A rental firm hires out aircraft by the week to parcel carriers, island shops and rescue teams. It needs a battery-electric delivery multirotor with a closed cargo box underneath. Crews change often, work in rain and on rough ground, and don't always read instructions. The aircraft travels in a van, and one person must be able to fold it, open it and change its power packs without tools. It must not start if something that folds is left unlocked.

It flies over people. Losing one motor or one power pack must still allow a controlled landing. If all lift is lost, it must come down slowly at full take-off weight. Crews need to see the weight on board before take-off.

The maker is a light-metal and plastics shop that also assembles electronics. It can't lay up carbon fibre or mould carbon-filled plastics, and it has no plant for expanded polypropylene.

| Need | Target or limit |
|---|---|
| Yearly volume | 2,000 aircraft |
| Payload | 30 kg |
| Largest parcel | 500 x 350 x 250 mm |
| Mass with power packs and empty box | 68 kg |
| Hover with full payload, fresh packs | 15 min |
| Supply, to suit the firm's chargers | 52.2 V nominal |
| Weather | IP55 |
| Landing pad, rotors included | 3.5 x 3.5 m |
| Floor space in the van | 2.5 x 1.2 m |
| Heaviest item lifted out in daily use | 15 kg |
| One motor or one power pack lost | controlled landing |
| All lift lost | slow descent at full take-off weight |

---

## What take-off weight really is

The brief allows 68 + 30 = 98 kg. My sum of the pieces is nearer 83 kg empty, because the foam and glass-filled plastics this shop can mould are heavy. I size for 113 kg, or 1,109 N, and report the excess below.

Each corner lifts 277 N in hover. The motors give 17 N·m at peak against about 9.2 in hover, so a corner can pull 277 x 17/9.2 = 510 N. That sets the arm load.

## Eight rotors on four arms

| Layout | Result at the brief's limits | Verdict |
|---|---|---|
| Four single rotors | one dead motor ends the flight | out |
| Eight rotors in a ring | 1.02 m rotors fill the 3.5 m pad; 6.6 m² of disc | eight arms to fold and lock |
| Four coaxial pairs | 1.37 m rotors; 5.9 m² of disc | chosen |

The ring has a little more disc area and cleaner air, but twice the joints that a hurried crew can leave open. The pairs span about 3.1 m.

Ideal hover power is 4 x 277^1.5 / √(2 x 1.225 x 1.485) = 9.7 kW. At 70% overall efficiency that is 13.8 kW, or about 265 A.

## A fold without play

Arms that pull off would need high-current plugs opened in the rain. A second loose pin would lock a hinge, but 0.1 mm of play over 84 mm becomes 0.9 mm at the pod and hammers the joint.

So a forged socket turns on a 10 mm pin in a forged fork. Opposite the pin, an eccentric lever pulls an M5 screw through disc springs to 6.8 kN and rests 8° past centre. A spring catch holds the lever. A magnet in the lever works a switch in the arm, so an open latch blocks the start.

- Arm tube, 50 x 47 mm carbon, bought: 510 N x 0.644 m at the socket's mouth / 2,690 mm³ = 122 MPa.
- Fork barrel, 57 x 50 mm at its chamfered mouth: 510 N x 0.730 m = 372 N·m; / 7,420 mm³ = 50 MPa.
- Joint face: the latch presses it with at most 6.8 x 84/40 = 14.3 kN. About an edge 28.5 mm out, that holds 407 N·m. Hover needs 202 and peak thrust 372, so at full force it doesn't tip open. But only 9% is left for the spread of springs and setting, and one edge gapes from about 14.3 kN x 7,420 mm³ / 590 mm² = 180 N·m, so already in loaded hover. The latch or face must be enlarged until the edge stays shut in hover and peak thrust can't tip the joint, even with the weakest springs and setting. A latch set to 4.5 kN would hold only 270, and leave the rest to tongue and pin.
- Closing the latch: the push peaks some 15° before centre, at about 5.9 kN x (0.8 + 0.1 x 15) mm / 75 mm = 180 N near the lever's end. Opening it takes nearly as much, 6.8 kN x (0.4 + 0.1 x 15) mm / 75 mm = 170 N, while a thumb holds the catch back. Crews must try whether that suits every hand.

Four M5 screws at each fork pass through the side beam into the crossbeam, which takes the arm's moment directly. Folded arms snap into clips on the beams.

## Slow motors, no gears

A gearbox would add oil and wear. A 100 x 33 mm stator wound for 48 rpm/V reaches 2,500 rpm unloaded at 52.2 V; hover needs about 1,640. Loaded hover takes 9.2 N·m, 2% over the continuous rating of 9, so the stator must grow, and base, bell and can with it.

Two 6002 bearings carry each rotor. Upper rotors pull on the shaft's circlip, lower ones push the bell against its bearing. A fan disc on the bell draws air through the windings. Controllers clamp to the tube between the rotors, with short phase leads.

## Blades this shop can mould

Carbon-filled plastic is ruled out, so the blades are PPS-GF40. Beyond the shank, the foil is 6.4 mm thick at most to avoid voids. The root is 12 mm thick and cored from both faces, with ribs running along the blade. I estimate 39 to 49 MPa of alternating stress at the neck at top speed, against about 55 for 1,000 hours. A blade thrown over people can kill, and 55/49 leaves only 12%: the neck must grow, and a rig test must set the life. Blades fold on 10 mm shoulder screws, with disc springs for steady friction.

## Hanging 30 kg from a foam box

The door leaves one side open, so a foam floor would hang on three walls. Two aluminium hoops, 30 x 10 mm, carry the cargo instead and bolt through the roof to four load cells, which weigh the cargo.

One dense item set over a single hoop loads it alone, and peak thrust makes that 1.84 times as much. In the middle it gives 294 N x 553 mm / 4 / 500 mm³ x 1.84 = 150 MPa. At the tail end it bends the hoop's top at the bolt hole as hard: 294 N x 115 mm / 390 mm³ x 1.84 = 160 MPa, against a yield of about 240. A hoop 6 mm thick would see about 450 there, and give way.

An item narrower than 282 mm would rest on foam between the hoops, so a 6 mm panel of aluminium skins on polyethylene lies across both as the floor. With 30 kg on a strip 200 mm wide, its 0.5 mm skins see 541 N x 312 mm / 4 / (200 x 5.5 x 0.5 mm³) = 77 MPa at peak thrust, against about 110.

The box hangs between two bent-tube landing loops. Their braces are bolted, so a loop comes off to free it.

## Two packs, one bus

One pack would weigh about 23 kg, over the lifting limit. Two of 38 Ah weigh under 12 kg each. Each drops onto a shrouded plug and clicks under a plunger. A 35 mm² pair ties the two bus boards, so either pack feeds all motors.

Each controller has a 60 A fuse and takes commands over CAN and a separate PWM line. Power and signal leads run inside the arm tubes, with slack at the fold. A bought parachute rated for 130 kg sits between the packs, 15% over take-off weight; one for 110 kg would fall short of it.

## Pieces and processes

| Pieces | Material | Process, and what it asks |
|---|---|---|
| Side beams | 7075-T6 | extruded channel, one section for both hands |
| Crossbeams, pod brackets, motor plates | 6061-T6 | extruded, drilled in jigs |
| Forks, sockets, clamp yokes | 7075-T6 | forged with draft, milled at the joints |
| Pins, shafts, barrel nuts | stainless 420 | turned, hardened |
| Latch levers | stainless 420 | investment cast, eye reamed |
| Motor bases, bells, controller sinks, leg sockets | A380 | die-cast; seats machined, sinks only drilled and tapped |
| Blades | PPS-GF40 | injection moulded, cored root |
| Nose, tail, pod covers | PC-ABS | injection moulded, leaning shut-offs |
| Battery shells | PC-ABS V0 | injection moulded in halves |
| Landing loops, hoops | 6061-T6 | bent soft, then aged |
| Box and door | foam | foamed in closed moulds |
| Box skins | ASA | die-cut sheet |

Motors' active parts, arm tubes, bearings, radars, cameras, radios, cells, floor panel and parachute are bought.

## Assembly and service

1. Dowel and screw beams, crossbeams and forks; add clips, load cells and battery guides.
2. Fit trays with their boards, then the box, landing loops, radars and parachute.
3. Build and wire each arm on the bench. Pin it on, set its latch and plug it into the bus board.
4. Close nose, tail, controllers and pods; fit the propellers; slide in the batteries.

A damaged arm unplugs at the bus board and leaves on one pin, once its latch is open.

## Check against the brief

| Target | Verdict |
|---|---|
| 2,000 a year | dies and moulds suit it; not costed |
| 30 kg payload | missed: peak thrust is 1.8 times hover, and hoops hold it by the sums above, latches only at full force, with 9% to spare and one edge gaping, but loaded hover takes 9.2 N·m against the motors' continuous 9; blade life is open too |
| Parcel 500 x 350 x 250 | met: 553 x 404 x 262 clear, above the floor panel |
| 68 kg empty | missed: about 83 kg, to be weighed, and larger motors will add to it; would the firm accept that? Beyond 80 kg, loaded hover exceeds the motors' continuous rating, which must rise |
| 15 min loaded hover | to be tested: 76 Ah / 265 A = 17 min to empty |
| 52.2 V | met: each pack has 14 cells in series, 52.2 V nominal, and both feed one bus |
| IP55 | missed: controllers are sealed, but nose and tail have open cable notches that only shed rain; seals must close every opening there but the drains, which need shields against jets, and the heat inside be tested; the box door and the batteries' button panels need seals too, and the open motors need windings and magnets that stand jets |
| 3.5 m pad | met: about 3.1 x 2.8 m |
| Van floor 2.5 x 1.2 m | met: about 2.2 m long, under 0.9 m wide |
| 15 kg lift | met: under 12 kg |
| One person, no tools | to be tested: latches, blades and packs work by hand, but a latch takes about 180 N to close and 170 N to open, and one hand lifts a pack while the other draws its plunger |
| No start with a fold unlocked | missed: all four arm latches report, but the blades have no switch and rely on spin to open; each needs a catch, and a sensor that blocks the start |
| Weight seen before take-off | missed: the box hangs clear of the ground on four load cells, but the display that shows the crew their reading is not part of this design; one must be added by the box door |
| One motor lost | to be tested: with the counter-turning motor at the opposite corner stopped too, six must give 8/6 x 9.2 = 12.3 N·m, 1.4 times their continuous rating, until landing |
| One pack lost | to be tested: the other must supply 265 A |
| Slow descent | to be tested: the parachute is rated for 130 kg against 113 at take-off, but a drop with this aircraft must show how fast it comes down |

Hard landings also need a drop test. Rough ground is open too: the box hangs 52 mm above level ground, so the firm must say how high the stones on its sites stand, and the legs grow if they stand higher.

Open points, as the model that follows has none of these changes yet:

- Release waits for motor rating, latch margin, blade necks and catches, seals, ground clearance and weight display.
- The empty weight is for the firm to settle.

design.py (build123d, millimetres) builds the pieces and their assembly, and ends with product, the parts list, where each made piece names the folder of its shop programs. Its other words: bodies: what moves as one, the first standing still; joins: how the copies of a body hold; joints: a tree, each at 0 in the pose drawn; flexible: thin and springy; stops: copies that meet at the end of a range; followers: pushed along until they touch; order: each copy with the way it comes from, and how far; show: about six seconds of the product at work; limbs: a latch, tab or flap that bends as part of its piece; carries: the load of its use; yearly: how many are made in a year; spec: the ratings, loads, sizes and flows of such a product; drives: what moves each axis; tools: tool points with their payload; balances: it walks, flies, swims or balances; harnesses: wires and cables with their ends, holds and runs, cut to length. Part 1 of 5:

FILE: design.py
"""Coaxial eight-rotor delivery drone with folding arms, two batteries and a hung cargo box. +x is its right, +y its nose."""

import functools
import math
from collections import defaultdict

from build123d import *


# Threads; every screw in a metal thread has a lock nut or medium threadlocker
PITCH = {3: 0.5, 4: 0.7, 5: 0.8, 6: 1, 8: 1.25, 10: 1, 12: 1}  # M10 and M12 are fine
CLEAR = {3: 3.4, 4: 4.5, 5: 5.5, 6: 6.6}
CAP_HEAD = {3: (5.5, 2.5), 4: (7, 3), 5: (8.5, 4), 6: (10, 5)}  # ISO 4762: head, key
BUTTON_HEAD = {3: (5.7, 2), 4: (7.6, 2.5), 5: (9.5, 3), 6: (10.5, 4)}  # ISO 7380: head, key
LOCK_NUT = {4: (7, 3.2, 5), 6: (10, 5.2, 7), 8: (13, 6.8, 9.2)}

# Centre frame
FRAME_AT, FRAME_SLOPE = (0, 35.5, 663), 11
BEAM_X, BEAM_HALF, BEAM_H, BEAM_W, BEAM_WEB, BEAM_FLANGE = 185, 364, 66, 26, 8, 7
BEAM_SCREW_X, BEAM_BREAK = 170, 0.4
PORT_L, PORT_H, PORT_R = 78, 46, 8  # cable way behind each fork
CLEAT_Y, CLEAT_Z, CLEAT_T, CLEAT_D = (-180, 0, 180), -10, 1.4, {1: 5, -1: 20}  # cable clips in the beams
POD_CLEAT_D, TRAY_CLEAT_D = 12, 4
CROSS_Y, CROSS_H, CROSS_W, CROSS_WEB, CROSS_FLANGE = 348, 48, 20, 4.5, 9
CROSS_HALF = BEAM_X - BEAM_WEB
CROSS_SCREWS = [(y, z) for y in (-5, 5) for z in (-19.5, 19.5)]  # through fork and beam, so an arm's moment goes straight into the crossbeam
CROSS_DOWEL, FORK_DOWEL, DOWEL_D, DOWEL_L = (6, 0), (50, 0), 4, 16

# Arms: root along the beam, forward lean of the pin, sweep, fork length, roll of the pod, fold past the line of the beam, height of the hook
ARMS = {"front": dict(way=1, root=268, lean=14.5, sweep=31, fork=56, roll=2.5, tuck=6, hook=76),
        "rear": dict(way=-1, root=-268, lean=9.7, sweep=36.5, fork=71, roll=14, tuck=4, hook=56)}
SIDES = {"right": 1, "left": -1}
ARM_L, DIHEDRAL, POD_TILT = 730, 8.8, 4
TUBE_D, TUBE_WALL, TUBE_START, GROMMET_BORE = 50, 1.5, 8, 17
SOCKET_L, SOCKET_BORE, SOCKET_MOUTH, MOUTH_CHAMFER = 86, 50.2, 46.8, 1
HINGE_Y, HINGE_PIN, KNUCKLE_R, TONGUE_HALF, LUG_IN, LUG_OUT, SPOT_D, POCKET_R = 40, 10, 12, 20, 21.1, 29.5, 27, 2.5
LUG_R, EAR_R, EDGE_R = 6, 7, 3  # edges of the lugs, of the latch ears, and the others
GUSSET = [(0, 28.5, 21.5), (20, 24, 18), (54, 16, 8)]  # from the tongue into the socket: station, offset, radius
TONGUE_SPOTS = [(0, 0), (11, 6)]  # from the pin: seat of the bush, and room for the lug when folded
BUSH_OD, BUSH_L, BUSH_FLANGE, BUSH_PRESS = 12, 12, 18, 0.04  # a wrapped bush comes oversize for its H7 seat
FORK_R, FORK_BORE, FORK_FLANGE, FORGE_STOCK, FORGE_DRAFT = 28.5, 48, 8, 1, 3
FORK_SCREWS = [(-52, -16), (-52, 16), (50, -10), (50, 10)]  # along and across the beam
SWITCH_D, SWITCH_L, MAGNET_H = 6, 12, 3  # Hall switch in the arm, magnet in the latch lever
LATCH_Y, LATCH_TIP, LATCH_HALF, EAR_HALF, LATCH_SLOT, LATCH_SEAT = -44, -50.5, 11.5, 15, 7.4, 12
ANCHOR_X, FORK_SLOT, EAR_SLOT, SLOT_DEEP = -11, (-57, -34.3), (-66, -38.8), 18
PAD_Y, PAD_HALF, PAD_DRAFT = 31.2, 13, 1.5  # flat on the socket, under the lever
CAM_R, CAM_THROW, CAM_PAST, CAM_HALF, LEVER_L, BARREL_D = 10, 3, 8, 12, 82, 10
CRADLE_R, CRADLE_T, CRADLE_LIP, CRADLE_Y, CRADLE_PEG_D = 13.5, 3, 4, (-5.5, 11), 3
CRADLE_PEGS = [(7.5, z) for z in (-8, 8)]
LEVER_SLOT, LEVER_WALL, LEVER_BACK, TRUNNION_FLAT = 11.6, 3.5, -6, 4
LEVER_W, LEVER_ROOT, LEVER_KNEE, LEVER_DIP, LEVER_BEND, LEVER_EDGE = (33, 18), -3, 62, 30, 50, 2.5  # width at the cam and at the tip; its end bends toward the tube
HEEL_X, HEEL_Z, HEEL_D, TOOTH_OUT, TOOTH_W = 40, 11, 9, 2.2, 3
CATCH_Z, CATCH_W, CATCH_T, CATCH_R, CATCH_FOOT, CATCH_H, CATCH_SCREW_X = 12.5, 8, 0.38, 1.6, 18, 29, (-14.5, -7.5)  # safety catch
CATCH_WINDOW, CATCH_OPEN = (14.5, 20.5), 11
DRAW_SPRING = (5.3, 11, 2.4, 2.56)  # a nested pair of DIN 6796 M5 as fitted: bore, diameter, thickness, height; 2.75 free
DRAW_PAIRS, DRAW_SCREW_L, DRAW_THREAD_L = 4, 55, 22  # the pairs lie in series
BARREL_PLAY = 0.16  # of barrel nut and trunnion; it outlasts hardening
LATCH_DRAW = 0.02  # bedding; the draw screw takes up the plays, then squeezes the spring stack by 0.76, for 6.8 kN
LEVER_X = LATCH_SEAT + CRADLE_T + CAM_R + CAM_THROW * math.cos(math.radians(CAM_PAST)) - LATCH_DRAW
SWITCH_X = round((LEVER_X + HEEL_X) / math.cos(math.radians(DIHEDRAL)))
LEVER_FREE, BOLT_FREE, LEVER_OPEN, BOLT_OPEN = 64, 28, 109, {"front": 40, "rear": 43}
HOOK_W, HOOK_WALL, HOOK_RIB, HOOK_FOOT, HOOK_SCREWS = 22, 3.8, 2.2, 23, [(0, -17), (0, 17)]
HOOK_R, HOOK_WRAP, HOOK_LIP, HOOK_GRIP, HOOK_OPEN = 25.15, 27, 5, 0.6, 7  # the spring jaw reaches round the tube, and its lip presses on it

# Pod, heights from its centre along the rotor axis
BRACKET_L, BRACKET_WALL, RAIL_Y, RAIL_Z, EAR_Y, EAR_TOP, SLIT = 80, 2.6, 32, (14.5, 27.5), 8, 37, 2
PINCH_X, PINCH_Z, BRACKET_FLANK = 14, 32.5, 31
PLATE_Z, PLATE_T, PLATE_LEG, PLATE_LOW, PLATE_HOLE = 45, 4, 3.5, 14, 24
PLATE_SCREW_X, PLATE_SCREW_Z = 28, 21
POD_OUTLINE = [(58.5, 73), (85, 35), (87, 27), (87, -22), (79, -48), (58.5, -75)]  # radius, height
POD_WALL, POD_SCREW_Z, POD_PAD_Y, POD_WINDOW = 2, 50, 54.5, (59.5, 28)
TUBE_L = ARM_L + BRACKET_L / 2 - TUBE_START

# Motor, 100 x 33 stator
FOOT_PCD, BASE_R, BASE_RIM_Z, BASE_BOSS_Z = 60, 54.5, 55, 56  # the rim is turned with the lower seat, and holds the base for the upper one
STATOR_D, STATOR_BORE, STATOR_Z, STATOR_H, SLOTS, POLES = 100, 40, 62, 33, 36, 42
LEADS_AT = (0, 42, 57)
SHAFT_D, BEARING_OD, BEARING_SEAT, BEARING_W, BEARING_Z = 15, 32, 31.98, 9, (52, 88)  # 6002-2RS, in N7 seats
HUB_TOP = BEARING_Z[1] + BEARING_W
SPACER_D, SPACER_BORE, SPACER_L = 18, 15.2, BEARING_Z[1] - BEARING_Z[0] - BEARING_W
SHAFT_END, SHAFT_FIT, SHAFT_HEAD, CLIP_Z, SHIM_T = 48.1, 16, 20, 50, 1
CAN_OD, CAN_ID, CAN_Z, CAN_TOP, CAN_PRESS, PRESS = 110, 106, 59, 100, 0.09, 0.05
BELL_PARTING, SPOKE_TOP, BELL_TOP, CLAMP_PCD, FAN_PCD = 101, 108, 118, 44, 84
BELL_ANGLES = (60, 120, 240, 300)
FAN_R, FAN_WALL, VANES, FAN_HOLE = 75, 2, 18, 18

# Rotor
SHOULDER_SCREW_D = 10  # shoulder diameter, h8
SHOULDER_SCREW_L = 25  # shoulder length, +0.25 / 0
SHOULDER_SCREW_M = 8  # thread, major diameter
SHOULDER_SCREW_PITCH = 1.25  # thread pitch
SHOULDER_SCREW_B = 13  # thread length below the shoulder, neck included
SHOULDER_SCREW_NECK = 6.25  # neck diameter between thread and shoulder
SHOULDER_SCREW_NECKW = 2.8  # neck length, without thread
SHOULDER_SCREW_RELIEF = 2  # grinding relief under the head, where the shoulder doesn't guide
SHOULDER_SCREW_HEAD = 16  # head diameter
SHOULDER_SCREW_K = 7  # head height
SHOULDER_SCREW_HEX = 5  # hexagon socket, across flats
SHOULDER_SCREW_SOCKET = 4.2  # socket depth
PIVOT_X, CLAMP_T, CLAMP_END_R, WASHER_T, ROOT_T, ROOT_R = 42, 4.76, 15, 1, 12, 19
ROOT_WEB, ROOT_CORE_H, ROOT_CORE_DRAFT, ROOT_SLIT_W = 3, 5, 2, 2  # coring from both faces of a blade's root
ROOT_SLITS = [(24, -11, 40), (28, -6, 49), (32, 0, 49), (28, 6, 49), (18, 11, 28)]  # x, y, length; they lie along the blade, so the ribs that carry it have no notch
YOKE_W, YOKE_END_R, YOKE_H, YOKE_EDGE, YOKE_SEAT, YOKE_WELL, YOKE_PAD, YOKE_PARTING = 28, 16, 10, 4.5, 4, 20, 22, 0.5  # the nuts are sunk in wells
YOKE_BLOCK = (42, 23, 13.5)  # between the blade roots; it stays clear of the plate, so the springs press on the blades alone
PIVOT_SPRING = (10.2, 20, 0.8, (SHOULDER_SCREW_L - CLAMP_T - YOKE_SEAT - 2 * WASHER_T - ROOT_T) / 2)  # DIN 2093 B 20 as fitted: the nut is tight on the shoulder, and two of these set the blade's friction
BLADE_Z = BELL_TOP + CLAMP_T + WASHER_T + ROOT_T / 2
YOKE_Z = BLADE_Z + ROOT_T / 2 + WASHER_T
BLADE_EDGE, BLADE_FOLD = 0.9, {1: (-107.5, 119.5), -1: (-110.5, 118)}  # upper and lower rotors
# From the pivot: station, chord, leading edge, pitch angle, thickness, its place on the chord, share of it under the chord, rise
BLADE_T = 6.4  # the thickest wall that moulds without voids
NECK_T, SHANK_T = 11, 7.6  # the shank thickens toward the eye and is cored by the slits
BLADE_ROWS = [(9, 32, 16, 0, NECK_T, 0.5, 0.5, 0), (35, 40, 19, 7, SHANK_T, 0.5, 0.42, 0), (70, 56, 23, 17, BLADE_T, 0.4, 0.3, 1),
              (115, 79, 29, 20, BLADE_T, 0.3, 0.2, 2), (175, 90, 33, 18.5, BLADE_T, 0.25, 0.15, 4), (260, 82, 30, 15.5, BLADE_T, 0.2, 0.15, 8),
              (360, 69, 25, 12.5, BLADE_T, 0.2, 0.15, 13), (460, 57, 21, 10, 5.8, 0.2, 0.2, 18), (560, 45, 16, 8.5, 4.4, 0.2, 0.2, 24), (645, 32, 9, 7.5, 3, 0.2, 0.2, 30)]
# Heading of the blades from +x: upper rotor, lower rotor
ROTOR_ANGLES = {"front right": (111, 105), "front left": (168, 113), "rear right": (163, 152), "rear left": (54, 74)}

# Speed controller: x along the arm, z away from the tube's axis
ESC_X, ESC_HALF, ESC_W, ESC_FLOOR, ESC_SEAT, ESC_TOP, ESC_WALL, LENS_X = -121, 59, 27, 28, 31, 58, 2, -43
ESC_BOARD, ESC_BOARD_Z, BOARD_T = (112, 46), 32, 1.6
ESC_SCREWS = [(x, y) for x in (-35, 35) for y in (-18, 18)]
ESC_END, GASKET_T, LID_FOOT, BUNG_T = 69, 1.5, 32, 5  # the end inside the pod; the lid squeezes the gasket by a third
BUNG_HOLES = {"phases": (-13, 41, 11), "power": (3.7, 41, 12), "drive": (17, 35.8, 4.2)}  # y, z, diameter; sealant fills between the wires
ESC_BOARD_SCREWS = [(40, 8.5), (-51.5, -18.5)]
LINK_D, LINK_L, LINK_AT, LINK_PITCH, LINK_LEAD = 18, 40, (26, 9.2, 46.4), 7.5, 5  # two capacitors lie over the bridge
SADDLE_X, SADDLE_T = 12.75, 3
ESC_PAD_X, ESC_PHASE_Y, ESC_POWER_Y = 50, (-19.2, -13, -6.8), (0, 7.4)
ESC_CLAMP_X, ESC_CLAMP_Y, ESC_GAP = 21, 31.5, 1
ESC_FINS = (-56, -49, -42, -35, -28, -14, -7, 0, 7, 14, 28, 35, 42, 49, 56)

# Landing frame
SKID_X, SKID_Z, SPLAY, LEG_D, LEG_WALL, LEG_BEND = 243, 17, 7, 25, 1.5, 65
LEGS = {"front": dict(corner=409, lean=11, brace=249, antenna=461, screws=(-26, 44)),
        "rear": dict(corner=-500, lean=19, brace=232, antenna=558, screws=(-36, 26))}
LEG_BORE, LEG_STOP, LEG_SOCKET_L, LEG_SCREW_Z, LEG_FLANGE, LEG_GUSSET = 25.2, 12, 56, 38, 7, 26
BRACE_D, BRACE_WALL, BRACE_STOP, TEE_L, TEE_D, TEE_REACH, TEE_ANGLE = 16, 1.5, 18, 44, 33, 38, 6.75
TEE_BORE, TEE_W, TEE_SCREW = 16.272, 22, 29  # a 41/64 inch drill; the braces are bolted in, so that a loop comes off and frees the box
FOOT_L, FOOT_BORE, FOOT_Y = 66, 24.4, (250, -285)
SKID_DRAIN_Y = -355  # lets out the rain that runs into the legs; under the skid, where it bends least
ANTENNA_SIZE, ANTENNA_OFF, ANTENNA_TURN = (54, 36, 54), 12, 40

# Radars
RADAR_D, RADAR_H, RADAR_BASE_H, RADAR_STUB_D, RADAR_STUB_L, RADAR_PCD = 108, 140, 12, 48, 32, 64
FRONT_RADAR_Z, REAR_RADAR_X, REAR_RADAR_DROP, REAR_RADAR_SWING = 705, -77, 75, 6
MAST_T, MAST_W, MAST_HALF, MAST_FOOT, MAST_SCREW_X, BEND_R = 1.9, 60, 38, 70, 61, 3
HANG_T, HANG_HALF, HANG_SCREW, CAP_H = 7.94, 20, 14, 14

# Batteries: centre of the underside
BATTERY_Y, BATTERY_DROP, BATTERY_LIFT = {"front": 152, "rear": -192}, 209, 330
BATTERY_W, BATTERY_T, BATTERY_H, BATTERY_BEVEL, BATTERY_WALL = 280, 104, 260, 14, 2.5
HANDLE_HALF, HANDLE_RISE = 98, 29
BATTERY_RAMP, BATTERY_SCREWS, PANEL_HALF = (7, 14), [(s * x, y) for x, y in ((130, 30), (120, 241)) for s in (1, -1)], (24, 8)
CELL_HALF, CELL_Z, CELL_PAD_T = 122, (8, 228), 6  # a foam pad on each side lets the cells swell by 9%
HUMP_HALF, HUMP_OUT, HUMP_Z, OUTLET_Z = 35, 84, (168, 250), (125, 160)
PLUNGER_Z, GUIDE_PLAY, GUIDE_WALL, GUIDE_TOP, SHELF_T, GUIDE_SCREW_Y, GUIDE_RIB_Y = 238, 0.4, 3, 254, 4, 22, 33

# Boards
BUS_BOARD, BUS_T, BUS_Y, BUS_Z = (140, 116), 2, 61, 103
BUS_SCREWS = [(-62, 110), (62, 110), (-30, 30), (30, 30)]
BLADE_PLUG_X, BLADE_PLUG_Y, TERMINAL_Y, TERMINAL_H, POWER_PIN_D = 16, 12, (42, 64), 14, 2
PLUG_HALF, PLUG_GAP, PLUG_BLADE, PLUG_SHROUD, PLUG_PIN_X = (30, 8), 2.5, 19, 23, (-3, 0, 3)  # the gap keeps the battery's weight off the board
FLIGHT_BOARD, FLIGHT_AT, FLIGHT_CASE = (110, 72), (0, 68, -50), (-14, 36)
FLIGHT_SCREWS = [(x, y) for x in (-48, 48) for y in (-7, 29)]
FLIGHT_SOCKETS = [(x, -28) for x in (-21, 11, -47, -35, 43, -5.5, 26.5)]  # front and rear trunk, stereo and pilot camera, parachute, front and rear backup
BUS_SOCKET_Y = {"power": (12.5, 35.5), "signal": (54, 65, 76, 86)}
DRIVE_PINS, UNIT_PINS = ("CANH", "CANL", "PWM", "GND"), ("+12V", "GND", "DATAH", "DATAL")
CHUTE_PINS = (*UNIT_PINS, "FIRE")
TRUNK_PINS = (*UNIT_PINS, "CANH", "CANL", "SWITCH_A", "SWITCH_B")
BACKUP_PINS = ("PWM_A1", "PWM_A2", "GND", "PWM_B1", "PWM_B2", "WEIGHT_A", "WEIGHT_B")
# Tie of an arm's harness as the bus board sees it: place, direction, and the post of the tray that it is tied to
ARM_TIES = {"front": ((134, 58, 28), (0.75, 0.6, 0.3), (141, 49)), "rear": ((122, 20, 46), (0.1, -0.1, 1), (122, 31.5))}
BUFFER_D, BUFFER_H = 15, 15
RADIO_SIZE, RADIO_SCREW_X = (70, 28, 22), 22

# Nose and tail: origin on the parting under the crossbeam's centre, y away from the battery.
# Plan of the right half; lean of each wall from the near one round to the far one; roof height, its slope, and the bevel on each wall.
SHELL_WALL, SHELL_R, WELL_X = 2.2, 7, 111
SHUT_OFF, ROOT_FILLET, RIB_FILLET = 3.5, 1.2, 0.8  # in mouldings: lean of a notch's sides, and radii of inside corners
SHELLS = {
    "front": dict(parting=597, plan=[(156, -168), (156, 78), (98, 135)],
                  cover=dict(lean=(1.5, 3, 10, 14), roof=85, slope=10, bevel=(0, 24, 16, 14)),
                  tray=dict(lean=(1.5, 13, 16, 18), roof=70, slope=-10, bevel=(0, 14, 10, 14))),
    "rear": dict(parting=686, plan=[(186, -57), (186, 29), (137, 95), (102, 115)],
                 cover=dict(lean=(1.5, 2, 7, 11, 12), roof=107, slope=0, bevel=(0, 0, 14, 10, 14)),
                 tray=dict(lean=(1.5, 33, 30, 28, 28), roof=66, slope=0, bevel=(0, 0, 0, 0, 0)))}
STAY_Y, STAY_L, STAY_EAR_T = 222, 15, 4  # spacers from the beams to the nose tray, beside the battery plug
NOTCH_H = {"front": {"cover": 44, "tray": 25}, "rear": {"cover": 88, "tray": 56}}
VENT_SIZE, VENT_Z = (52, 50), 46
SHAFT_PLAY, SEAL_T = 1.5, 6  # shaft round the battery's outlet, and the seal round the front radar
BOOT_Z, BOOT_WALL = (13.5, 56), 1.5  # over the bus board's underside
DRAINS, DRAIN_D, SPOUT_D, SPOUT_L = {"front": (24, 86), "rear": (36, 68)}, 4, 9, 5
TAIL_CLEAT = (50, 52)  # from the middle, and down the tail tray's far wall
NOSE_GATES, TAIL_GATE_Y = {"cover": (48, -156, 113), "tray": (0, 88, -86.2)}, 18  # pads under the sprues
RTK_AT, RTK_H = (157, -20), 34
STEREO_Y, STEREO_SCREW_X, CAMERA_Y, CAMERA_SCREW_X, CAMERA_DROP = 84, 40, 40, 16, 34

# Cargo box: centre of the underside
BOX_AT, BOX_H, BOX_HALF, BOX_SIDE, BOX_END, BOX_TOP_Y, BOX_LOW_Y, BOX_R = (0, -12, 52), 360, 234, 290, 134, 377, 330, 8
ROOM_X, ROOM_Y, ROOM_Z = 208, 286.5, (30, 333)
SKIN_T, SKIN_HALF, SKIN_Z, DOOR_SKIN_Z, END_SKIN = 1, 280, (14, 346), 50, (172, 128, 338)
DOOR_GAP, DOOR_OPEN, DOOR_AXIS_Z, DOOR_TOE = 2, 100, 24, 18.5
HOOP_X, HOOP_W, HOOP_T, HOOP_R, HOOP_GAP = 156, 30, 10, 16, 120
FLOOR_T = 6  # panel across both hoops
RAIL_T, RAIL_ENDS = 3, (-230, 280)
HANGER_Y, HANGER_W, HANGER_T, HANGER_R = {"front": 210, "rear": -179}, 24, 7.94, 8
CELL_SIZE, CELL_PIN, CELL_FLANGE, CELL_SCREW_Y = (14, 36, 30), 21, (22, 56, 5), 23
BAR_W, BAR_T, BAR_L = 20, 6, 520
DOOR_HINGE_Y, LEAF_L, LEAF_T, LEAF_SCREW_Y, LEAF_SCREW_Z, LEAF_KNUCKLE = (-195, 195), 100, 1.5, (-42, -14, 14, 42), 11, 3.5
LATCH_AT, PAN_SIZE, PAN_DEEP, PAN_WALL = (-108, 296), (104, 64), 27, 2
KEEPER_T, KEEPER_W, KEEPER_SCREW_Y, KEEPER_LIP, KEEPER_SLOT = 2.66, 44, 13, 204, 8.5
WING_HALF, WING_T, STOP_R, STOP_D = 26, 5.2, 21, 4
DETENT_R = 18  # a ball plunger in the tongue
BALL_PLUNGER_D = 5  # thread, M
BALL_PLUNGER_L = 12  # body length, without the nose
BALL_PLUNGER_NOSE = 3  # ball diameter
BALL_PLUNGER_S = 0.9  # stroke; the nose stands out as far
BALL_PLUNGER_SLOT = 0.8  # screwdriver slot's width; 0 with a hexagon socket
BALL_PLUNGER_HEX = 0  # hexagon socket across flats; 0 with a slot
BALL_PLUNGER_DEEP = 0.9  # depth of the slot or socket


# ---------------------------------------------------------------- features

X, Y, Z = Vector(1, 0, 0), Vector(0, 1, 0), Vector(0, 0, 1)
CUT, COMMON = Mode.SUBTRACT, Mode.INTERSECT


def sin(a):
    return math.sin(math.radians(a))


def cos(a):
    return math.cos(math.radians(a))


def tan(a):
    return math.tan(math.radians(a))


def circle_of(d, angles=(45, 135, 225, 315)):
    return [(d / 2 * cos(a), d / 2 * sin(a)) for a in angles]


def frame(origin, z=Z, x=None):
    return Plane(Vector(origin), x_dir=x, z_dir=z).location


def spot(place, *point):
    return (place * Location(Vector(*point))).position


def heading(place, *way):
    return spot(place, *way) - place.position


def outline(points, radius=0.0):
    """A flat face through corners (x, y) or (x, y, radius)."""
    corners, ends, edges = [Vector(p[0], p[1]) for p in points], [], []
    for k, p in enumerate(corners):
        r = points[k][2] if len(points[k]) > 2 else radius
        back, on = (corners[k - 1] - p).normalized(), (corners[(k + 1) % len(corners)] - p).normalized()
        half = back.get_angle(on) / 2
        ends.append((p + back * (r / tan(half)), p + (back + on).normalized() * (r / sin(half) - r), p + on * (r / tan(half))) if r else (p,))
    for before, corner in zip(ends[-1:] + ends, ends):
        if (before[-1] - corner[0]).length > 1e-6:
            edges.append(Edge.make_line(before[-1], corner[0]))
        if len(corner) > 1:
            edges.append(Edge.make_three_point_arc(*corner))
    face = Face(Wire(edges))
    return face if face.normal_at().Z > 0 else -face


def beside(points, gap, radius=0.0):
    """The corners of a line that runs gap to the left of the given one, whose bends have that radius."""
    line, out = [Vector(*p) for p in points], []
    ways = [(b - a).normalized() for a, b in zip(line, line[1:])]
    for p, a, b in zip(line, ways[:1] + ways, ways + ways[-1:]):
        q, turn = p + Z.cross(a + b) * (gap / (1 + a.dot(b))), a.cross(b).Z
        out.append((q.X, q.Y, radius - math.copysign(1, turn) * gap if radius and abs(turn) > 1e-6 else 0))
    return out


def band(points, t, inner_r):
    """The section of a strip of thickness t, bent along its middle line."""
    return outline(beside(points, t / 2, inner_r + t / 2) + beside(points, -t / 2, inner_r + t / 2)[::-1])


def prism(face, plane, start, end):
    return Solid.extrude(plane.offset(start) * face, plane.z_dir * (end - start))


def turned(profile):
    return Solid.revolve(Plane.XZ * outline(profile), 360, Axis.Z)


def ring(bore, d, z0, z1):
    return turned([(bore / 2, z0), (d / 2, z0), (d / 2, z1), (bore / 2, z1)])


def peg(base, along, d, length, draft=0.0):
    """A round of diameter d at its base, which narrows by the draft."""
    plane = Plane(Vector(base), z_dir=along)
    return Solid.make_cone(d / 2, d / 2 - length * tan(draft), length, plane) if draft else Solid.make_cylinder(d / 2, length, plane)


def slab(xs, ys, zs, draft=0.0, r=0.0):
    """A block with upright corners of radius r, which narrows by the draft from the first z to the second."""
    def section(inset):
        (x0, x1), (y0, y1) = sorted(xs), sorted(ys)
        return outline([(x0 + inset, y0 + inset), (x1 - inset, y0 + inset), (x1 - inset, y1 - inset), (x0 + inset, y1 - inset)], r and max(r - inset, 0.3))
    if not draft:
        return prism(section(0), Plane.XY, *zs)
    return Solid.make_loft([(Pos(0, 0, z) * section(abs(z - zs[0]) * tan(draft))).outer_wire() for z in zs], True)


def rib(a, b, t, zs, draft=1.0):
    run = Vector(*b) - Vector(*a)
    return frame((*a, 0), Z, run) * slab((0, run.length), (-t / 2, t / 2), zs, draft)


def hexagon(flats, z0, z1):
    return prism(outline(circle_of(flats / cos(30), range(0, 360, 60))), Plane.XY, z0, z1)


def unit(*solids, less=()):
    with BuildPart() as piece:
        add(solids)
        if less:
            add(less, mode=CUT)
    return piece.part


def round_end(solid, r, end=-1):
    """Rounds the edges of the top, or of the bottom."""
    return solid.fillet(r, solid.edges().group_by(Axis.Z)[end])


def both(half):
    return -half, half


def hole(at, along, d, depth, reamed=False, blind=False):
    """A drilled or reamed hole; through a wall of that depth unless it is blind."""
    return dict(at=Vector(at), along=Vector(along), d=d, depth=depth + (0 if blind else 0.6), drill=round(d - 0.2, 1) if reamed else d,
                drilled=depth + (0 if blind else 0.6) + (0.8 if reamed else 0), kind="ream" if reamed else "drill")


def tapped(at, along, m, depth, blind=False):
    depth += 0 if blind else 2 * PITCH[m]
    return dict(at=Vector(at), along=Vector(along), d=m, depth=depth, drill=round(m - PITCH[m], 1), drilled=depth + 2.5 * PITCH[m], kind="tap")


def drills(holes, lead=2.0):
    """What the drills, reamers and taps take away."""
    out = []
    for h in holes:
        r, core = h["d"] / 2, h["drill"] / 2
        step = [(r, h["depth"]), (core, h["depth"])] if core < r else []
        out.append(frame(h["at"], h["along"]) * turned([(0, -lead), (r, -lead), *step, (core, h["drilled"]), (0, h["drilled"] + core / tan(59))]))
    return out


# ---------------------------------------------------------------- skeleton

FRAME = Pos(*FRAME_AT) * Rot(-FRAME_SLOPE, 0, 0)
BOX = Pos(*BOX_AT)


def root_frame(end):
    """The beam's outer face as the hinge sees it: x along the beam, z out of it."""
    a = ARMS[end]
    return frame((-a["fork"], 0, 0), (cos(a["sweep"]), sin(a["sweep"]), 0), (-sin(a["sweep"]), cos(a["sweep"]), 0))


def hinge_frame(end, side):
    """Middle of the joint face: x outward, z along the pin, which stands on +y."""
    a = ARMS[end]
    root = Pos(spot(FRAME, side * BEAM_X, a["root"], 0)) * Rot(-a["lean"], 0, 0)
    return root * frame((0, 0, 0), Z * (-side * a["way"]), (side * cos(a["sweep"]), a["way"] * sin(a["sweep"]), 0)) * Pos(a["fork"], 0, 0)


def kink(side):
    """The tube as the hinge sees it."""
    return Rot(0, side * DIHEDRAL, 0)


def tip_frame(end, side):
    """Centre of the pod: x along the tube, z up."""
    a = ARMS[end]
    return hinge_frame(end, side) * kink(side) * Pos(ARM_L, 0, 0) * Rot((180 if side == a["way"] else 0) + side * a["roll"], 0, 0)


def fold_angle(end):
    return 90 + ARMS[end]["sweep"] + ARMS[end]["tuck"]


def hook_centre(end, side):
    """On the folded tube's axis, square to the beam: x outward, y away from the beam's centre line."""
    folded = hinge_frame(end, side) * Pos(0, HINGE_Y, 0) * Rot(0, 0, fold_angle(end)) * Pos(0, -HINGE_Y, 0) * kink(side)
    along, up = heading(folded, X), heading(FRAME, Z)
    across = along.cross(X).normalized()
    run = (FRAME.position + across * ARMS[end]["hook"] - folded.position).dot(up) / along.dot(up)
    return frame(folded.position + along * run, (X * side).cross(across), X * side)


def hook_reach(end):
    return round(hook_centre(end, 1).position.X - BEAM_X, 2), ARMS[end]["hook"]


def hook_frame(end, side):
    """The hook's foot on the beam."""
    return hook_centre(end, side) * Pos(*hook_reach(end)).inverse()


def outward(end):
    return Rot(0, 0, 0 if end == "front" else 180)


def cross_frame(end):
    return Pos(spot(FRAME, 0, ARMS[end]["way"] * CROSS_Y, 0)) * outward(end)


def shell_frame(end):
    return Pos(0, cross_frame(end).position.Y, SHELLS[end]["parting"]) * outward(end)


def beam_z(y, above):
    """Height at y of the line that runs so far above the beams' centre line."""
    return FRAME_AT[2] - (y - FRAME_AT[1]) * tan(FRAME_SLOPE) + above / cos(FRAME_SLOPE)


def battery_at(end):
    return Pos(0, BATTERY_Y[end], beam_z(BATTERY_Y[end], BEAM_H / 2) - BATTERY_DROP)


def bus_frame(end):
    return battery_at(end) * outward(end) * Pos(0, BUS_Y, BUS_Z)


def loop_frame(side):
    """The plane of a landing loop: x along the skid, y up the legs."""
    return frame((side * SKID_X, 0, SKID_Z), (cos(SPLAY), 0, side * sin(SPLAY)), Y)


def leg_frame(end, side, height=None):
    """On a leg's axis at that height, or where it meets the beam: z down the leg, x toward the other loop."""
    leg, loop = LEGS[end], loop_frame(side)
    corner, up = spot(loop, leg["corner"], 0, 0), heading(loop, -ARMS[end]["way"] * sin(leg["lean"]), cos(leg["lean"]), 0)
    normal = heading(FRAME, Z)
    run = (height - SKID_Z) / up.Z if height else (spot(FRAME, 0, 0, -BEAM_H / 2) - corner).dot(normal) / up.dot(normal)
    return frame(corner + up * run, -up, (X - up * up.X) * -side)


def leg_seat(end, side):
    """The beam's underside over a leg, z down."""
    return FRAME * frame((side * BEAM_SCREW_X, spot(FRAME.inverse(), leg_frame(end, side).position).Y, -BEAM_H / 2), -Z, Y)


def cell_frame(end, side):
    """A load cell's seat under the beam, with its pin plumb over the hanger."""
    y = HANGER_Y[end]
    return Pos(side * BEAM_SCREW_X, y, beam_z(y, -BEAM_H / 2 - CELL_PIN)) * Rot(-FRAME_SLOPE, 0, 0) * Pos(0, 0, CELL_PIN)


def stay_frame(side):
    """The top of an ear of the nose tray, as the tray sees it."""
    return shell_frame("front").inverse() * FRAME * Pos(side * BEAM_SCREW_X, STAY_Y, -BEAM_H / 2 - STAY_L)


def roof_frame(end, half, y):
    """On the outside of a cover's roof or a tray's floor, z out of it."""
    s, up = SHELLS[end][half], 1 if half == "cover" else -1
    return frame((0, y, up * (s["roof"] - y * tan(s["slope"]))), (0, sin(s["slope"]), up * cos(s["slope"])), X * up)


SHELF = Pos(0, 0, BATTERY_DROP) * Rot(-FRAME_SLOPE, 0, 0)  # the beam's top as a battery sees it
POD = Rot(0, -POD_TILT, 0)  # the rotor axis as the tube's end sees it
CHUTE_SCREW_Y = (-125, 15)


# ---------------------------------------------------------------- centre frame

def beam_section():
    inner, web, top = BEAM_X - BEAM_W, BEAM_X - BEAM_WEB, BEAM_H / 2
    half = [(BEAM_X, top, 2), (inner, top, 1), (inner, top - BEAM_FLANGE, 1), (web, top - BEAM_FLANGE, 0.5)]
    return half + [(x, -z, r) for x, z, r in half[::-1]]


def cross_end(end, side):
    """On the beam's outer face over a crossbeam: x toward the beam's end, z outward."""
    return frame(cross_frame(end).position + X * (side * BEAM_X), X * side, Y * ARMS[end]["way"])


def dowel_seats(end, side):
    """Two dowels in the beam place a fork; the outer one places the crossbeam too."""
    return [cross_end(end, side) * Pos(*CROSS_DOWEL), hinge_frame(end, side) * root_frame(end) * Pos(*FORK_DOWEL)]


def cleat_screw(d):
    """The thread of a P-clip's screw, and its distance from the cable."""
    return (5, d / 2 + 8) if d > 10 else (4, d / 2 + 7)


def beam_holes(side):
    local, holes = FRAME.inverse(), []
    for end in ARMS:
        root, cross, hook = local * hinge_frame(end, side) * root_frame(end), local * cross_end(end, side), local * hook_frame(end, side)
        holes += [hole(spot(root, *p, 0), X * -side, CLEAR[6], BEAM_WEB) for p in FORK_SCREWS]
        holes += [hole(spot(cross, *p, 0), X * -side, CLEAR[5], BEAM_WEB) for p in CROSS_SCREWS]
        holes += [hole((local * seat).position, X * -side, DOWEL_D, BEAM_WEB, reamed=True) for seat in dowel_seats(end, side)]
        holes += [tapped(spot(hook, 0, *p), X * -side, 4, BEAM_WEB) for p in HOOK_SCREWS]
        holes += [tapped(spot(local * battery_at(end) * SHELF, side * BEAM_SCREW_X, y, 0), -Z, 5, BEAM_FLANGE) for y in both(GUIDE_SCREW_Y)]
        holes += [tapped(spot(local * leg_seat(end, side), s, 0, 0), Z, 6, BEAM_FLANGE) for s in LEGS[end]["screws"]]
        holes += [tapped(spot(local * cell_frame(end, side), 0, y, 0), Z, 5, BEAM_FLANGE) for y in both(CELL_SCREW_Y)]
    holes.append(tapped((side * BEAM_SCREW_X, STAY_Y, -BEAM_H / 2), Z, 4, BEAM_FLANGE))
    holes += [tapped((side * BEAM_X, y, CLEAT_Z), X * -side, cleat_screw(CLEAT_D[side])[0], BEAM_WEB) for y in CLEAT_Y]
    return holes + [tapped((side * BEAM_SCREW_X, y, BEAM_H / 2), -Z, 6, BEAM_FLANGE) for y in CHUTE_SCREW_Y]


def side_beam(side):
    with BuildPart() as beam:
        with BuildSketch(Plane.XZ):
            add(outline([(side * x, z, r) for x, z, r in beam_section()]))
        extrude(amount=BEAM_HALF, both=True)
        with BuildSketch(Plane.YZ.offset(side * BEAM_X)):
            with Locations(*[(a["root"], 0) for a in ARMS.values()]):
                RectangleRounded(PORT_L, PORT_H, PORT_R)
        extrude(amount=BEAM_WEB + 1, both=True, mode=CUT)
        web = beam.faces().sort_by(Axis.X)[-1 if side > 0 else 0]
        chamfer([e for port in web.inner_wires() for e in port.edges()], BEAM_BREAK)
        ends = [[(side * (BEAM_X + a), s * (BEAM_HALF + b)) for a, b in ((1, 1), (1, -1 - BEAM_BREAK), (-1 - BEAM_BREAK, 1))] for s in (1, -1)]
        add([prism(outline(corner), Plane.XY, *both(BEAM_H)) for corner in ends], mode=CUT)
        add(drills(beam_holes(side)), mode=CUT)
    return beam.part


def make_side_beam_right():
    return side_beam(1)


def make_side_beam_left():
    return side_beam(-1)


def crossbeam_section():
    """A channel with a rib for the dowels."""
    w, h, web, crest = CROSS_W / 2, CROSS_H / 2, CROSS_W / 2 - CROSS_WEB, CROSS_DOWEL[0] - DOWEL_D
    half = [(w, h, 1), (-w, h, 1), (-w, h - CROSS_FLANGE, 1), (web, h - CROSS_FLANGE, 3), (web, DOWEL_D, 1), (crest, DOWEL_D, 2)]
    return half + [(y, -z, r) for y, z, r in half[::-1]]


def crossbeam_holes():
    holes = [tapped((s * CROSS_HALF, *p), X * -s, 5, 16, blind=True) for s in (1, -1) for p in CROSS_SCREWS]
    holes += [hole((s * CROSS_HALF, *CROSS_DOWEL), X * -s, DOWEL_D + 0.02, 5, reamed=True, blind=True) | dict(drilled=5.1) for s in (1, -1)]
    holes += [tapped((x, 0, s * CROSS_H / 2), Z * -s, 4, CROSS_FLANGE) for x in both(WELL_X) for s in (1, -1)]
    holes += [tapped((x, 0, CROSS_H / 2), -Z, 4, CROSS_FLANGE) for x in both(MAST_SCREW_X)]
    return holes + [tapped((x, CROSS_W / 2, 0), -Y, 3, 2 * DOWEL_D) for x in both(RADIO_SCREW_X)]


def make_crossbeam():
    with BuildPart() as beam:
        with BuildSketch(Plane.YZ):
            add(outline(crossbeam_section()))
        extrude(amount=CROSS_HALF, both=True)
        add(drills(crossbeam_holes()), mode=CUT)
    return beam.part


def hook_stalk(end, beyond=0):
    """From the foot to the near side and the back of the jaws."""
    feet = [Vector(1, y) for y in both(HOOK_FOOT - 4)]
    heads = [Vector(*hook_reach(end)) + Vector(*p) for p in circle_of(2 * (HOOK_R + HOOK_WALL) - 1, (275, 198))]
    return [tuple(p)[:2] for p in feet[::-1] + [b + (b - a).normalized() * beyond for a, b in zip(feet, heads)]]


@functools.cache
def hook_moulding(end):
    """A folded arm snaps in: the near jaw is stiff, the far one springs. The bore is crowned, since the tube lies askew in it."""
    (x, y), half, tip = hook_reach(end), HOOK_W / 2, 90 - HOOK_WRAP
    out, crown, bead = HOOK_R + HOOK_WALL, half * tan(ARMS[end]["tuck"] + 0.5), HOOK_WALL + HOOK_GRIP + 0.3
    with BuildPart() as jaws:
        with BuildSketch(Plane.XZ.rotated((0, 0, tip))):
            Polygon((HOOK_R, 0), (HOOK_R + crown, -half), (out - 0.2, -half), (out, 0), (out - 0.2, half), (HOOK_R + crown, half), align=None)
        revolve(axis=Axis.Z, revolution_arc=270 - tip)
        with BuildSketch():  # lips, which lead the tube in
            for at, r, flare in ((tip, HOOK_R - HOOK_GRIP, 12), (270, HOOK_R - 0.05, -10)):
                with Locations(Pos(*circle_of(2 * r + bead, [at])[0]) * Rot(0, 0, flare) * Pos(HOOK_LIP / 2, 0)):
                    SlotCenterToCenter(HOOK_LIP, bead)
        extrude(amount=half, both=True, taper=1)
    with BuildSketch() as stalk:
        add(outline(hook_stalk(end)))
        with Locations((x, y)):
            Circle(out - 1.5, mode=CUT)
    with BuildSketch() as pocket:
        add(outline(hook_stalk(end, 8)))
        offset(amount=-HOOK_RIB)
        Rectangle(2 * HOOK_WALL + 0.4, 200, mode=CUT)
        with Locations((x, y)):
            Circle(out - 0.6, mode=CUT)
        fillet(pocket.vertices(), ROOT_FILLET)
    with BuildPart() as core:
        extrude(Pos(0, 0, HOOK_RIB / 2) * pocket.sketch, half, taper=-1)
        fillet(core.edges().group_by(Axis.Z)[0], 0.8)
    with BuildPart() as hook:
        with BuildSketch(Plane.YZ.offset(-1)):  # foot
            ear = [(HOOK_FOOT, 0), (HOOK_FOOT - 0.2, half + 2), (0, HOOK_FOOT + 2), (0.2 - HOOK_FOOT, half + 2)]
            add(outline(ear + [(-a, -b) for a, b in ear]))
        extrude(amount=HOOK_WALL + 2)
        fillet([e for e in hook.edges().filter_by(Axis.X) if abs(e.center().Z) > 1], 7)
        add(unit(*(slab((0, HOOK_WALL + 0.14), both(40), (0, z), 0.6) for z in both(30))), mode=COMMON)
        extrude(stalk.sketch, half, both=True, taper=1)
        add(Pos(x, y) * jaws.part)
        add([core.part, core.part.mirror(Plane.XY)], mode=CUT)
    return hook.part


def hook_holes():
    return [hole((0, *p), X, CLEAR[4], HOOK_WALL) for p in HOOK_SCREWS]


def arm_clip(end):
    with BuildPart() as hook:
        add(hook_moulding(end))
        add(drills(hook_holes()), mode=CUT)
    return hook.part


def make_front_arm_clip():
    return arm_clip("front")


def make_rear_arm_clip():
    return arm_clip("rear")


# ---------------------------------------------------------------- arm hinge

def fork_tab(end, side):
    """The flange runs on over the crossbeam's end."""
    cross = hinge_frame(end, side).inverse() * cross_end(end, side)
    zs = [spot(cross, *p, 0).Z for p in CROSS_SCREWS]
    reach = (BEAM_HALF - abs(ARMS[end]["root"]) - 1) * cos(ARMS[end]["sweep"])
    return Plane.YZ * slab((-round(reach), -25), (round(min(zs)) - 5, round(max(zs)) + 5), (10, -70), -2, 7)


def fork_lug(deep):
    """A round-nosed finger about the pin, and a web from it to the barrel."""
    r = KNUCKLE_R - 0.2
    apex = r / sin(FORGE_DRAFT)
    half = (deep + apex) * tan(FORGE_DRAFT)
    with BuildPart() as web:
        add(Plane.YZ * slab((6, HINGE_Y), (LUG_IN - 0.1, LUG_OUT - 2), (-2, -deep), -1.2))
        fillet(web.edges().filter_by(Axis.Y).group_by(Axis.X)[-1].sort_by(Axis.Z)[-1], EDGE_R)
        add(Plane.YZ * slab((16, FORK_R - 4), (10, LUG_IN + 1), (-2, -deep), -FORGE_DRAFT))  # fills the crotch under the web
    with BuildPart() as lug:
        with BuildSketch():
            add(outline([(-deep, HINGE_Y - half), (apex, HINGE_Y, r), (-deep, HINGE_Y + half)]))
        extrude(amount=50)
        add(Plane.YZ * slab((-20, 80), (LUG_IN - 0.2, LUG_OUT + 0.3), (KNUCKLE_R + 1, -deep), -1.2), mode=COMMON)
        for level, edge in ((-1, LUG_R), (0, 2)):
            flat = ShapeList(f for f in lug.faces() if abs(f.normal_at().Z) > 0.99).sort_by(Axis.Z)[level]
            fillet(flat.edges().sort_by(Axis.X)[1:], edge)
        add(web.part)
    return lug.part


def fork_forging(end, side):
    """Drawn along x, out of a flange that lies on the beam."""
    root, deep, draft = root_frame(end), 135, -FORGE_DRAFT
    lug = fork_lug(deep)
    with BuildPart() as flange:
        add([Plane.YZ * slab((LATCH_TIP - 1.5, 53), both(25.5), (0, -deep), draft, 10), fork_tab(end, side)])
        add(root * slab(both(150), both(150), (-FORGE_STOCK, FORK_FLANGE)), mode=COMMON)
    with BuildPart() as fork:
        add(peg((FORGE_STOCK, 0, 0), -X, 2 * FORK_R, deep, draft))
        add([lug, lug.mirror(Plane.XY), flange.part])
        add(Plane.YZ * slab((LATCH_TIP, -12), both(LATCH_HALF), (FORGE_STOCK, -deep), draft, EAR_R))
        add(peg((FORGE_STOCK + 1, 0, 0), -X, FORK_BORE, deep + 2, -2), mode=CUT)
        split(bisect_by=Plane(root).offset(-FORGE_STOCK))
    return fork.part


def fork_holes(end, side):
    root, local = root_frame(end), hinge_frame(end, side).inverse()
    out = heading(root, Z)
    return dict(flange=[tapped(spot(root, *p, 0), out, 6, FORK_FLANGE) for p in FORK_SCREWS]
                + [hole(spot(local * cross_end(end, side), *p, 0), out, CLEAR[5], FORK_FLANGE) for p in CROSS_SCREWS]
                + [hole((local * seat).position, out, DOWEL_D + 0.02, FORK_FLANGE, reamed=True) for seat in dowel_seats(end, side)],
                top=[hole((0, HINGE_Y, LUG_OUT), -Z, HINGE_PIN, 2 * LUG_OUT + 1, reamed=True),
                     hole((ANCHOR_X, LATCH_Y, LATCH_HALF + 1), -Z, BARREL_D, 2 * LATCH_HALF + 2, reamed=True)])


def latch_slot(ys, x0, x1):
    return Plane.YZ * slab(ys, both(LATCH_SLOT / 2), (x0, x1), r=LATCH_SLOT / 2)


def mouth_chamfer(d, way):
    """On the edge of a joint face, where the harness bends."""
    return peg(-way, way, d + 2 * MOUTH_CHAMFER + 2, 6, 45)


def fork(end, side):
    with BuildPart() as piece:
        add(fork_forging(end, side))
        split(bisect_by=Plane(root_frame(end)))
        add(slab((0, 20), (-70, HINGE_Y - KNUCKLE_R), both(50)), mode=CUT)  # joint face
        add(Plane.YZ * slab((HINGE_Y - SPOT_D / 2 + 0.4, 70), both(LUG_IN), both(SPOT_D / 2), r=POCKET_R), mode=CUT)  # room for the tongue
        add([peg((0, HINGE_Y, s * LUG_OUT), Z * s, SPOT_D, 10) for s in (1, -1)], mode=CUT)
        add([latch_slot(FORK_SLOT, -SLOT_DEEP, 5), mouth_chamfer(FORK_BORE, -X)], mode=CUT)
        add(drills(sum(fork_holes(end, side).values(), [])), mode=CUT)
    return piece.part


def make_front_fork_right():
    return fork("front", 1)


def make_front_fork_left():
    return fork("front", -1)


def make_rear_fork_right():
    return fork("rear", 1)


def make_rear_fork_left():
    return fork("rear", -1)


def socket_forging(side):
    """Drawn along the tube, and parted on the joint face."""
    joint = kink(side).inverse()
    parting, r = joint * frame((-FORGE_STOCK, 0, 0), X, Y), KNUCKLE_R - FORGE_STOCK / 2
    eaves = TONGUE_HALF + FORGE_STOCK
    roof = [(-KNUCKLE_R, eaves), (0, eaves + KNUCKLE_R * tan(DIHEDRAL + FORGE_DRAFT)), (KNUCKLE_R, eaves)]
    with BuildPart() as tongue:
        Cylinder(r, 3 * TONGUE_HALF, rotation=(0, 0, -45))
        add(prism(outline(roof + [(-x, -z) for x, z in roof]), Plane.XZ, *both(KNUCKLE_R)), mode=COMMON)
    with BuildPart() as gusset:
        for x, y, radius in GUSSET:
            with BuildSketch(Plane(Pos(x, y) * parting * Rot(0, 0, 180))):
                Circle(radius)
        loft()
    with BuildPart() as ear:
        add(Plane.YZ * slab((LATCH_TIP, -12), both(EAR_HALF), (-6, 20), FORGE_DRAFT, EAR_R))
        split(bisect_by=Plane(joint * frame((LATCH_SEAT + FORGE_STOCK, 0, 0), -X)))
        add(Plane.YZ * slab((-PAD_Y - (LATCH_SEAT + 6) * tan(PAD_DRAFT), -12), both(PAD_HALF), (-6, SOCKET_L - 8), PAD_DRAFT, EDGE_R))
    with BuildPart() as socket:
        add(peg((SOCKET_L + FORGE_STOCK, 0, 0), -X, TUBE_D + 4.7, SOCKET_L + 10, -2.6).rotate(Axis.X, 90 * side))
        add(ear.part)
        split(bisect_by=Plane(parting))
        add(gusset.part)
        add(joint * Pos(-FORGE_STOCK, HINGE_Y) * tongue.part)
        add(frame((0, 0, 0), X) * turned([(0, -10), (SOCKET_MOUTH / 2, -10), (22.6, TUBE_START + 1), (24.6, SOCKET_L + 2), (0, SOCKET_L + 2)]), mode=CUT)
    return socket.part


def pad_frame(side):
    """On the socket's flat, under the lever's channel, as the hinge sees it: x along the lever, z out of the flat."""
    return kink(side) * Pos(LATCH_SEAT, -PAD_Y, 0) * Rot(0, 0, PAD_DRAFT) * kink(-side) * Pos(-LATCH_SEAT * cos(DIHEDRAL), 0, side * LATCH_SEAT * sin(DIHEDRAL)) * Rot(90, 0, 0)


def catch_frame(side):
    return pad_frame(side) * Pos(LEVER_X + HEEL_X - HEEL_D / 2 - 1, -side * CATCH_Z, 0)


HEEL_SEAT = PAD_Y - (SWITCH_X - HEEL_D / 2 - LATCH_SEAT) * tan(PAD_DRAFT)
SWITCH = frame((SWITCH_X, 0.7 - HEEL_SEAT, 0), Y, X)  # as the socket sees it, z inward


def socket_holes(side):
    joint = kink(side).inverse()
    catch = joint * catch_frame(side)
    return dict(face=[hole(spot(joint, 0, LATCH_Y + y, z), heading(joint, X), CRADLE_PEG_D + 0.1, LATCH_SEAT) for y, z in CRADLE_PEGS],
                top=[hole(spot(joint, 0, HINGE_Y, TONGUE_HALF), heading(joint, -Z), BUSH_OD, 2 * TONGUE_HALF + 4, reamed=True)],
                barrel=[tapped((SWITCH_X, 28.1, 0), -Y, 3, 4), hole((SWITCH_X, -HEEL_SEAT, 0), Y, SWITCH_D + 0.1, 5),
                        *(tapped(spot(catch, x, 0, 0), heading(catch, -Z), 3, 6.5) for x in CATCH_SCREW_X)])

def arm_socket(side):
    joint = kink(side).inverse()
    with BuildPart() as socket:
        add(socket_forging(side))
        add(joint * slab((-20, 0), (-70, HINGE_Y - KNUCKLE_R), both(50)), mode=CUT)  # joint face
        for x, y in TONGUE_SPOTS:
            add([joint * peg((x, HINGE_Y + y, s * TONGUE_HALF), Z * s, SPOT_D, 10) for s in (1, -1)], mode=CUT)
        add(joint * slab((LATCH_SEAT, 30), (-70, -PAD_Y - 0.4), both(30)), mode=CUT)  # seat of the cradle
        add([joint * latch_slot(EAR_SLOT, -5, LATCH_SEAT + 2), joint * mouth_chamfer(SOCKET_MOUTH + 0.6, X)], mode=CUT)
        r = SOCKET_BORE / 2
        add(frame((0, 0, 0), X) * turned([(0, TUBE_START), (r, TUBE_START), (r, SOCKET_L - 0.5), (r + 0.5, SOCKET_L), (35, SOCKET_L), (35, SOCKET_L + 5), (0, SOCKET_L + 5)]), mode=CUT)
        add(drills(sum(socket_holes(side).values(), [])), mode=CUT)
    return socket.part


def make_arm_socket_right():
    return arm_socket(1)


def make_arm_socket_left():
    return arm_socket(-1)


def hinge_pin_profile():
    r, low = HINGE_PIN / 2 - 0.02, -LUG_OUT - 0.1  # groove for DIN 471 10 x 1
    return [(0, low - 3.4), (r - 0.6, low - 3.4), (r, low - 2.6), (r, low - 1.1), (4.8, low - 1.1), (4.8, low), (r, low),
            (r, LUG_OUT), (7.5, LUG_OUT), (7.5, LUG_OUT + 3), (0, LUG_OUT + 3)]


def make_hinge_pin():
    with BuildPart() as pin:
        with BuildSketch(Plane.XZ):
            Polygon(*hinge_pin_profile(), align=None)
        revolve(axis=Axis.Z)
    return pin.part


CAM_AT = (-CAM_THROW * cos(CAM_PAST), -CAM_THROW * sin(CAM_PAST))


def lever_line():
    """The middle of the lever's blade, seen along the trunnion."""
    y = LEVER_BACK - 0.4 - LEVER_WALL / 2
    return [(-2 * CAM_R, y), (LEVER_KNEE, y), (LEVER_KNEE + 30 * cos(LEVER_DIP), y + 30 * sin(LEVER_DIP))]


def catch_window():
    return Plane.XZ * slab((HEEL_X - HEEL_D / 2 - 8.5, HEEL_X - HEEL_D / 2), [z - CATCH_Z for z in both(CATCH_W / 2 + 0.8)], (0, 20), r=1)


@functools.cache
def lever_casting():
    """Two eccentric cheeks and a blade that lies along the socket. Just past dead centre its heel rests on the socket, and the catch snaps over its tooth."""
    heel, flank, y = -LATCH_Y - HEEL_SEAT, HEEL_X - HEEL_D / 2, lever_line()[0][1]
    tooth = outline([(HEEL_X, LEVER_BACK), (flank - TOOTH_OUT, LEVER_BACK), (flank - TOOTH_OUT, LEVER_BACK + 1), (flank + 1, LEVER_BACK + 7.5), (HEEL_X, LEVER_BACK + 7.5)])
    root, tip = ([(x, z - (x + LEVER_X) * tan(DIHEDRAL), r) for z in both(w / 2)] for x, w, r in zip((LEVER_ROOT, LEVER_L), LEVER_W, (5, 9)))
    with BuildPart() as cam:
        with BuildSketch():
            with Locations(CAM_AT):
                Circle(CAM_R)
            Polygon((0, y), (CAM_R - 1, y), (CAM_AT[0] + CAM_R - 0.3, 1), (0, 1), align=None)
        extrude(amount=CAM_HALF, both=True)
        fillet([e for e in cam.edges() if abs(e.center().Z) > 1], 0.6)
        with BuildSketch():  # ribs
            Polygon((0, y), (15, y), (2, 7), align=None)
        extrude(amount=LEVER_SLOT / 2 + 2, both=True)
    with BuildPart() as lever:
        with BuildSketch(Plane.XZ):
            add(outline(root + tip[::-1]))
        extrude(amount=20, both=True)
        add(prism(band(lever_line(), LEVER_WALL, LEVER_BEND), Plane.XY, -40, 40), mode=COMMON)
        back = [f for f in lever.faces() if f.normal_at().Y < -0.5]
        fillet([e for e in lever.edges() if sum(e in f.edges() for f in back) == 1], LEVER_EDGE)
        add(catch_window(), mode=CUT)
        add(cam.part)
        with BuildSketch():  # way of the draw screw and its key
            Polygon((-20, -20), (9, -20), (9, y + LEVER_WALL / 2), (25, y + LEVER_WALL / 2), (25, 20), (-20, 20), align=None)
        extrude(amount=LEVER_SLOT / 2, both=True, mode=CUT)
        add([peg((HEEL_X + 0.1, y, -HEEL_Z), Y, HEEL_D, heel - y), prism(tooth, Plane.XY.offset(-CATCH_Z), *both(TOOTH_W / 2))])
        add(peg((HEEL_X, heel, -HEEL_Z), -Y, SWITCH_D + 0.3, MAGNET_H + 0.2), mode=CUT)
    return lever.part


def lever_holes():
    return [hole((0, 0, CAM_HALF), -Z, BARREL_D, 2 * CAM_HALF, reamed=True)]


@functools.cache
def make_latch_lever_right():
    with BuildPart() as lever:
        add(lever_casting())
        add(drills(lever_holes()), mode=CUT)
    return lever.part


def make_latch_lever_left():
    return mirror(make_latch_lever_right(), Plane.XY)


def cradle_outline():
    """Seen along the screw, which passes its slot."""
    out, inner, end, half = *CRADLE_Y, EAR_SLOT[1] - LATCH_Y, LATCH_SLOT / 2
    side = [(inner, CAM_HALF, 2), (out, CAM_HALF, 2), (out, half, 1), (end, half, 3)]
    return outline(side + [(x, -y, r) for x, y, r in side[::-1]])


def make_latch_cradle():
    """A hardened wear plate on the ear. Its hollow keeps the cam from rolling along the seat."""
    plan, lip = cradle_outline(), CRADLE_R - math.sqrt(CRADLE_R ** 2 - CRADLE_LIP ** 2)
    with BuildPart() as cradle:
        extrude(plan, CRADLE_T + lip, dir=Z)
        add(peg((0, -20, CRADLE_T + CRADLE_R), Y, 2 * CRADLE_R, 40), mode=CUT)
        add([peg((*p, 0), -Z, CRADLE_PEG_D, 2) for p in CRADLE_PEGS])
    return cradle.part


def catch_line():
    return [(-CATCH_FOOT, CATCH_T / 2), (-CATCH_T / 2, CATCH_T / 2), (-CATCH_T / 2, CATCH_H)]


def make_latch_catch():
    """A leaf whose window takes the lever's tooth; a thumb pushes it toward the hinge."""
    with BuildPart() as catch:
        with BuildSketch(Plane.XZ):
            add(band(catch_line(), CATCH_T, CATCH_R))
        extrude(amount=CATCH_W / 2, both=True)
        add(Plane.YZ * slab(both(TOOTH_W / 2 + 0.6), CATCH_WINDOW, both(1), r=0.5), mode=CUT)
        with Locations(*[(x, 0) for x in CATCH_SCREW_X]):
            Hole(CLEAR[3] / 2)
    return catch.part


def barrel_profile():
    r = (BARREL_D - BARREL_PLAY) / 2
    return [(0, -CAM_HALF), (r - 0.5, -CAM_HALF), (r, 0.5 - CAM_HALF), (r, CAM_HALF), (0, CAM_HALF)]


def barrel_nut_holes():
    return [tapped((-BARREL_D / 2, 0, 0), X, 5, BARREL_D)]


def make_barrel_nut():
    with BuildPart() as nut:
        add(turned(barrel_profile()))
        add(drills(barrel_nut_holes()), mode=CUT)
    return nut.part


def trunnion_holes():
    return [hole((BARREL_D / 2, 0, 0), -X, 5.3, BARREL_D)]


def make_latch_trunnion():
    with BuildPart() as trunnion:
        add(turned(barrel_profile()))
        add([peg((TRUNNION_FLAT, 0, 0), X, DRAW_SPRING[1] + 0.5, 2), *drills(trunnion_holes())], mode=CUT)
    return trunnion.part


def make_arm_tube():
    """Its holes lie on the neutral plane; those at the root clock it in the socket, those at the tip clock the pod."""
    holes = [hole((SWITCH_X - TUBE_START, s * TUBE_D / 2, 0), Y * -s, d, 2) for s, d in ((1, 3.3), (-1, SWITCH_D + 0.1))]
    holes += [hole((ARM_L - TUBE_START, s * TUBE_D / 2, 0), Y * -s, 5.1, 2) for s in (1, -1)]
    with BuildPart() as tube:
        with BuildSketch(Plane.YZ):
            Circle(TUBE_D / 2)
            Circle(TUBE_D / 2 - TUBE_WALL, mode=CUT)
        extrude(amount=TUBE_L)
        add(drills(holes), mode=CUT)
    return tube.part


def make_tube_grommet():
    r, bore = TUBE_D / 2 - TUBE_WALL, GROMMET_BORE / 2
    with BuildPart() as grommet:
        with BuildSketch(Plane.XZ):
            Polygon((bore + 0.2, 2), (r + 1.2, 2), (r + 1.3, 0), (r + 0.6, 0), (r + 0.5, -6), (r - 0.2, -8), (r - 2, -8), (r - 2.2, 0), (bore + 2.2, 0), (bore + 2, -8), (bore, -8), align=None)
        revolve(axis=Axis.Z)
    return grommet.part


# ---------------------------------------------------------------- pod

def bracket_section():
    with BuildSketch() as section:
        Circle(BRACKET_FLANK)  # flanks for the pin screws
        Rectangle(2 * RAIL_Y, 2 * RAIL_Z[0] + 4, mode=COMMON)
        Circle(TUBE_D / 2 + BRACKET_WALL)
        with GridLocations(2 * RAIL_Y - 20, sum(RAIL_Z), 2, 2):
            RectangleRounded(20, RAIL_Z[1] - RAIL_Z[0], 1)  # rails for the motor plates
        with Locations((0, EAR_TOP - 7)):
            RectangleRounded(2 * EAR_Y, 14, 1)
        Circle(TUBE_D / 2, mode=CUT)
    return section.face()
